**Hand-over note: disposable spin tubes for a clinic laboratory group**

The group wants a single-use, round-bottom plastic tube, sold loose and without a closure. Staff stand it in a rack, fill it, spin it, draw or pour off the liquid and bin it. They expect to take 20 million a year.

**Fit**
- It is the nominal 16 x 100 mm size: 100 mm long, within 0.5 mm.
- Rack and rotor holes are 16.3 to 17.5 mm. The tube must drop in and lift out freely.
- The straight part may not be narrower than 15.2 mm anywhere, or it rattles in carriers.
- The rotor holes end in round cups of 8.15 to 8.75 mm radius.
- Some users add a push plug. It suits bores of 12.70 to 14.58 mm, has a 15.3 mm cone and a 17.1 mm flange, enters 6 mm and takes up to 30 N to push home.

**Use**
- 12 ml of sample at up to 1.2 g/ml, with the plug in.
- 15 minutes at 2,500 g in a swing-out rotor, with the tube's bottom 160 mm from the axis. No leak and no lasting swelling.
- Staff must see the liquid level through the wall and reach the last drop at one point with a pipette.
- Some sites autoclave it first, open and empty, at 121 C for 20 minutes. The outside gets wiped with 70% ethanol or dilute bleach.
- At most 5 g each, because they pay for waste by weight.

**Money and maker**
- The aim is 3 euro cents each at the factory gate.
- Our maker produces disposable laboratory plastics. They can give it one machine for about 5,000 hours a year, and nobody to trim or assemble by hand.

## Design

### What the spin does to a full tube

The rack asks almost nothing of this tube; the rotor sets the loads. Staff overfill tubes and set speeds by eye, so I design for 13 ml and 3,000 g instead of 12 ml and 2,500 g.

Thirteen millilitres stands about 91 mm deep. The field weakens toward the axis, so the floor pressure is 1.2 × 9.81e-5 × 3,000 × 91 × (1 − 91/320) = 23 bar. It falls to zero at the surface.

The full tube weighs about 20 g, and its middle sees about 2,100 g. It therefore presses on the cup with 0.020 × 9.81 × 2,100 = 410 N.

### A plastic that survives the autoclave and the waste bill

Polystyrene is cheap and glass-clear, but it softens near 100 C and would slump at 121 C. Polycarbonate takes the heat. In this shape it would weigh 5.04 cm³ × 1.2 = 6.0 g, over the 5 g limit. It is strong enough for thinner walls, but it costs more per kilogram than polypropylene, which counts in a 3-cent tube.

Natural medical-grade polypropylene withstands the autoclave, ethanol and dilute bleach. It is translucent enough to show a liquid level. The tube weighs 5.04 × 0.905 = 4.6 g.

Its yield stress is about 33 MPa. A 15-minute spin also gives it time to creep, so I hold the wall to 40% of yield, about 13 MPa.

### One skin, moulded in one shot

An extruded pipe with its end closed by heat needs a second operation, and its wall is the same thickness all along. A uniform wall is a poor bargain at any thickness:

- **0.7 mm throughout:** over 15 MPa of hoop stress at the foot, even at the brief's own speed and fill.
- **1.52 mm throughout:** strong enough, but it weighs 6.2 g and holds less than 12 ml below a plug.
- **1.1 mm throughout:** about the mass of the tapered wall, but 2.3 × 6.7 / 1.1 = 14 MPa at the foot in my harder case, over my limit.

Injection moulding lets the wall follow the pressure. It also makes the whole tube in one piece, with no joint to leak and nothing to assemble, which the cost aim needs.

### A wall that grows toward the foot

Below the eased edge of the mouth, the wall is 0.79 mm at its thinnest, 8 mm below the rim. It grows to 1.28 mm at 22 mm above the bottom, and to 1.52 mm where the bowl begins.

Taking the full floor pressure at that foot, the mean hoop stress is 2.3 MPa × 6.3 / 1.52 = 9.5 MPa. The inner face of so thick a wall sees about 10.9 MPa, still inside my limit. With a modulus near 1,300 MPa the foot swells about 0.1 mm on the diameter. It measures 15.7 mm, so it stays free in a 16.3 mm hole.

### Two different drafts on one wall

The usual 1 degree a side on the outside would take more than 3 mm off the diameter by the foot, leaving about 12.8 mm. Even half a degree gives 14.4 mm, below the 15.2 mm limit. But the outside shrinks away from the cavity, by about 0.25 mm on the diameter at 1.6% shrinkage. With a polished cavity, 0.1 degrees is enough.

The bore shrinks onto the core and needs more. It has 0.5 degrees below the plug seat and 1 degree in the lowest 22 mm, where the extra taper also thickens the wall. One degree all the way would cost about 1.3 ml and leave 11.9 ml under the plug, too little for a 12 ml sample.

### The mouth: plug, parting line and push-off face

The top of the bore is parallel at 14.4 mm, down to 8 mm below the rim, so the plug has no taper to creep out along. It squeezes the 15.3 mm cone by 0.9 mm. A lead-in 0.5 mm deep, at 15 degrees to the axis, guides the cone.

Outside, a lip stands 0.05 mm proud in the top 0.5 mm. This is the widest place on the tube, so the mould parts there and the cavity below can be one piece with no side seam. At 16.1 mm the lip clears the smallest hole by 0.1 mm a side.

The rim is flat and 0.72 mm wide. A stripper ring pushes on it, so no ejector pins mark the floor.

### A bottom that beds in the cup

A true hemisphere on this wall would have a radius of about 7.8 mm and would bear near its pole in every cup. I use a dome of 8.2 mm radius, close to the tightest cup, blended into the wall by a 6 mm shoulder. A dome made to suit the widest cup would hang on its shoulder in the tightest.

Inside, the floor is a smooth bowl with its lowest point on the axis, so sediment and the last drop gather there. The bore is still 12.6 mm wide just above the bowl, which leaves room for a pipette.

### Feeding at the pole

The core is nearly 99 mm long and held at one end. A gate at the side would push it over and leave a weld line opposite. A valve gate at the pole loads it evenly, fills from the thick end to the thin one and drives the air out at the rim. The pin shuts flush, so nobody trims anything.

The gate mark sits in a disc 3.8 mm across, sunk 0.1 mm inside a flat ring 0.3 mm wide. In the widest cup the mark is clear by almost 0.4 mm. The floor over the disc is 1.1 mm thick. As a clamped plate of 2.2 mm radius it sees 0.75 × 2.3 × (2.2/1.1)² = 7 MPa.

Sixteen cavities at an expected 10-second cycle need about 3,500 hours a year. Eight would need about 6,900, more than the machine has.

### From mould to bag

The tube has no bought parts; the plug is sold by others. The order is:

1. Close the mould, fill, pack, shut the gate and cool.
2. Open it, with the tube staying on the core.
3. Let air in through a valve in the core's tip to break the vacuum, and strip the tube off by its rim.
4. Inspect by camera, cool, count and bag.

### Check against the brief

- **Length:** met, 100 mm nominal; the tool must hold the 0.5 mm.
- **Holes of 16.3 to 17.5 mm:** met on size, 16.1 mm at the widest. Bowing after moulding is to be tested.
- **Straight part at least 15.2 mm:** met, 15.7 mm at its narrowest.
- **Plug:** to be tested on moulded tubes. The 14.4 mm bore is 0.18 mm under the plug's upper limit. A 14.55 mm bore would hold about 0.3 ml more and save 0.3 g, but it would leave only 0.03 mm, which a small change in shrinkage uses up. Capacity and mass both have room for the narrower one. The 30 N push is under 1 MPa along the wall. The hoop stress from the squeezed cone comes on top and isn't shown; it has to be worked out from the plug's stiffness before release.
- **12 ml under a plug:** met, 13.2 ml.
- **2,500 g for 15 minutes:** to be tested by spinning, for leaks and creep. The wall's calculated stress is about 10.9 MPa in the harder 3,000 g case, inside my limit.
- **Level visible:** to be tested with real samples; polypropylene is milky, not clear.
- **Last drop at one point:** met by the bowl.
- **Autoclave and wiping:** the material suits both; distortion is to be tested.
- **5 g:** met, 4.6 g.
- **Machine hours:** to be tested in the tool. With sixteen cavities, 5,000 hours allow a cycle of up to 14 seconds.
- **3 cents:** not costed; resin, machine time, the mould's share and packing must be priced before the mould is ordered. One piece, polypropylene, the tapered wall and a gate without trimming serve it.

There are three weak spots:

- **Core shift:** 0.1 mm thins one side of the foot to 1.42 mm and lifts its mean hoop stress to 10.2 MPa, so taper locks hold the mould halves in line.
- **The widest cup:** the dome bears close to the gate ring there, so that cup belongs in the spin test.
- **Flat-floored buckets:** 410 N would rest on a ring of 3.9 mm², over 100 MPa, and the pole would yield. Such buckets need a round-bottomed cushion.

design.py (build123d, millimetres) builds the pieces and their assembly, and ends with product, the parts list, where each made piece names the folder of its shop programs. Its other words: order: each copy with the way it comes from, and how far; stands: false if it is held, hung or bolted down; yearly: how many are made in a year; spec: the ratings, loads, sizes and flows of such a product.

FILE: design.py
from math import radians, tan

from build123d import *


# Outside: a 16x100 tube, for rack and rotor holes of 16.3 to 17.5
LENGTH = 100
DIAMETER = 16  # under the lip
DRAFT = 0.1  # degrees a side: almost parallel, as the wall shrinks away from the polished cavity
LIP_D = 16.1  # passes the smallest hole too
LIP_HEIGHT = 0.5
LIP_LAND = 0.3
DOME_R = 8.2  # beds in the round cup of a rotor hole
DOME_HEIGHT = 5.5  # where the dome, run on, meets the wall
SHOULDER_R = 6
DISC_D = 3.8  # gate disc at the pole
DISC_LAND = 0.3  # flat ring round the disc
DISC_DEPTH = 0.1  # sinks the flush mark of the valve gate
DISC_TAPER = 45

# Inside: nominal 15 ml (14.2 to the brim); the wall grows from 0.8 at the mouth to 1.5 at the foot, where the spin loads it
BORE = 14.4  # seat for 16 mm push plugs (bores of 12.70 to 14.58), with room for shrinkage to vary
SEAT_DEPTH = 8  # parallel, so that a plug doesn't creep out
BORE_DRAFT = 0.5  # degrees a side, below the seat
FOOT_Z = 22
FOOT_DRAFT = 1  # degrees a side, below FOOT_Z
LEAD_DEPTH = 0.5  # lead-in for a plug
LEAD_ANGLE = 15  # from the axis
FLOOR_Z = 1.2  # lowest point of the bowl
BOWL_HEIGHT = 5.6  # where the bowl, run on, meets the bore
BOWL_BLEND_R = 5


def down_to(z, start, draft):
    """The point (r, z) on a face that narrows from the point start by its draft."""
    return start[0] - (start[1] - z) * tan(radians(draft)), z


def make_tube():
    land_edge = (DISC_D / 2 + DISC_LAND, 0)
    lip = [(DIAMETER / 2, LENGTH - LIP_HEIGHT), (LIP_D / 2, LENGTH - LIP_LAND), (LIP_D / 2, LENGTH)]
    shoulder = down_to(DOME_HEIGHT, lip[0], DRAFT)
    mouth = (BORE / 2 + LEAD_DEPTH * tan(radians(LEAD_ANGLE)), LENGTH)
    seat = [(BORE / 2, LENGTH - LEAD_DEPTH), (BORE / 2, LENGTH - SEAT_DEPTH)]
    foot = down_to(FOOT_Z, seat[1], BORE_DRAFT)
    bowl_edge = down_to(BOWL_HEIGHT, foot, FOOT_DRAFT)
    floor = (0, FLOOR_Z)

    with BuildPart() as tube:
        # Bottom, wall and mouth in half section
        with BuildSketch(Plane.XZ) as section:
            with BuildLine():
                Polyline(floor, (0, 0), land_edge)
                RadiusArc(land_edge, shoulder, -DOME_R)
                Polyline(shoulder, *lip, mouth, *seat, foot, bowl_edge)
                TangentArc(floor, bowl_edge, tangent=(1, 0))
            make_face()
            fillet(section.vertices().sort_by_distance(shoulder)[0], SHOULDER_R)
            fillet(section.vertices().sort_by_distance(bowl_edge)[0], BOWL_BLEND_R)
        revolve(axis=Axis.Z)

        # Gate disc
        with BuildSketch():
            Circle(DISC_D / 2)
        extrude(amount=DISC_DEPTH, taper=DISC_TAPER, mode=Mode.SUBTRACT)
    return tube.part


if __name__ == "__main__":
    assembly = Compound(children=[
        Location((0, 0, 0)) * make_tube(),  # Tube-1
    ])

GRIP = [0, 0, LENGTH - 12]  # pinched on the part that stands out of a rotor
EMPTY_N = 0.045
FILLED_N = 0.17  # with 13 ml of water
PLUG_SOURCE = "estimate: the usual 10 to 30 N of a push plug"

# Spin: a full tube in a bench swing-out rotor; the field is RCF at the tube's bottom and falls toward the axis
RCF = 3000
ROTOR_R = 160
COLUMN = 91  # 13 ml, which stays below a plug
SAMPLE_DENSITY = 1.2  # g/ml
FLOOR_BAR = round(SAMPLE_DENSITY * 9.81e-5 * RCF * COLUMN * (1 - COLUMN / (2 * ROTOR_R)))


def act(name, mate, by, curve, source="worked"):
    return {"act": name, "mate": mate, "from": 0, "to": curve[-1][0], "grip": "Tube-1", "at": GRIP,
            "by": by, "curve": curve, "source": source}


product = {
    "name": "Disposable round-bottom centrifuge tube, 16 x 100 mm",
    "yearly": 20_000_000,
    "pieces": {"Tube": {"folder": "tube", "material": "PP medical", "finish": "translucent white plastic"}},
    "order": [{"put": ["Tube-1"]}],
    "stands": False,  # a hand, a rack or a rotor holds it
    "spec": {
        "size": [LIP_D, LIP_D, LENGTH],
        "grams": 4.6,
        "mates": [["Tube-1", "16x100"]],
        "wetted": ["Tube-1"],
        "meets": ["water", "ethanol", "bleach", "autoclave"],
        "range_c": [-20, 121],  # stored, or autoclaved open and unloaded
        "rcf": RCF,  # full, at room temperature, in a sleeve with a round cup
        "loads": [{"in": "Tube-1", "bar": FLOOR_BAR}],  # the tube is open: this acts at the floor and falls to 0 at the surface
        "acts": [
            act("lift", "bench", ["weight"], [[0, 0], [1, EMPTY_N], [100, EMPTY_N]]),
            act("tube into rack hole", "16x100 hole", ["weight"], [[0, -EMPTY_N], [59.5, -EMPTY_N], [60, 0]]),
            # Both push cap acts: one hand holds the tube, the other moves a plug that is sold apart
            act("push cap on", "16 mm push plug", ["plug squeezed in the bore"], [[0, 0], [2, 15], [5.8, 20], [6, 30]], PLUG_SOURCE),
            act("tube into rotor hole", "16x100 hole", ["weight", "sample"], [[0, -FILLED_N], [79.5, -FILLED_N], [80, 0]]),
            act("tube from hole", "16x100 hole", ["weight", "sample"], [[0, 0], [1, FILLED_N], [80, FILLED_N]]),
            act("push cap off", "16 mm push plug", ["plug squeezed in the bore"], [[0, 0], [0.3, 20], [4, 12], [6, 0]], PLUG_SOURCE),
            # Degrees of tilt from upright, against the weight in the hand
            act("tilt to pour off", "waste beaker", ["weight", "sample"], [[0, FILLED_N], [50, FILLED_N], [95, EMPTY_N], [120, EMPTY_N]]),
        ],
    },
}
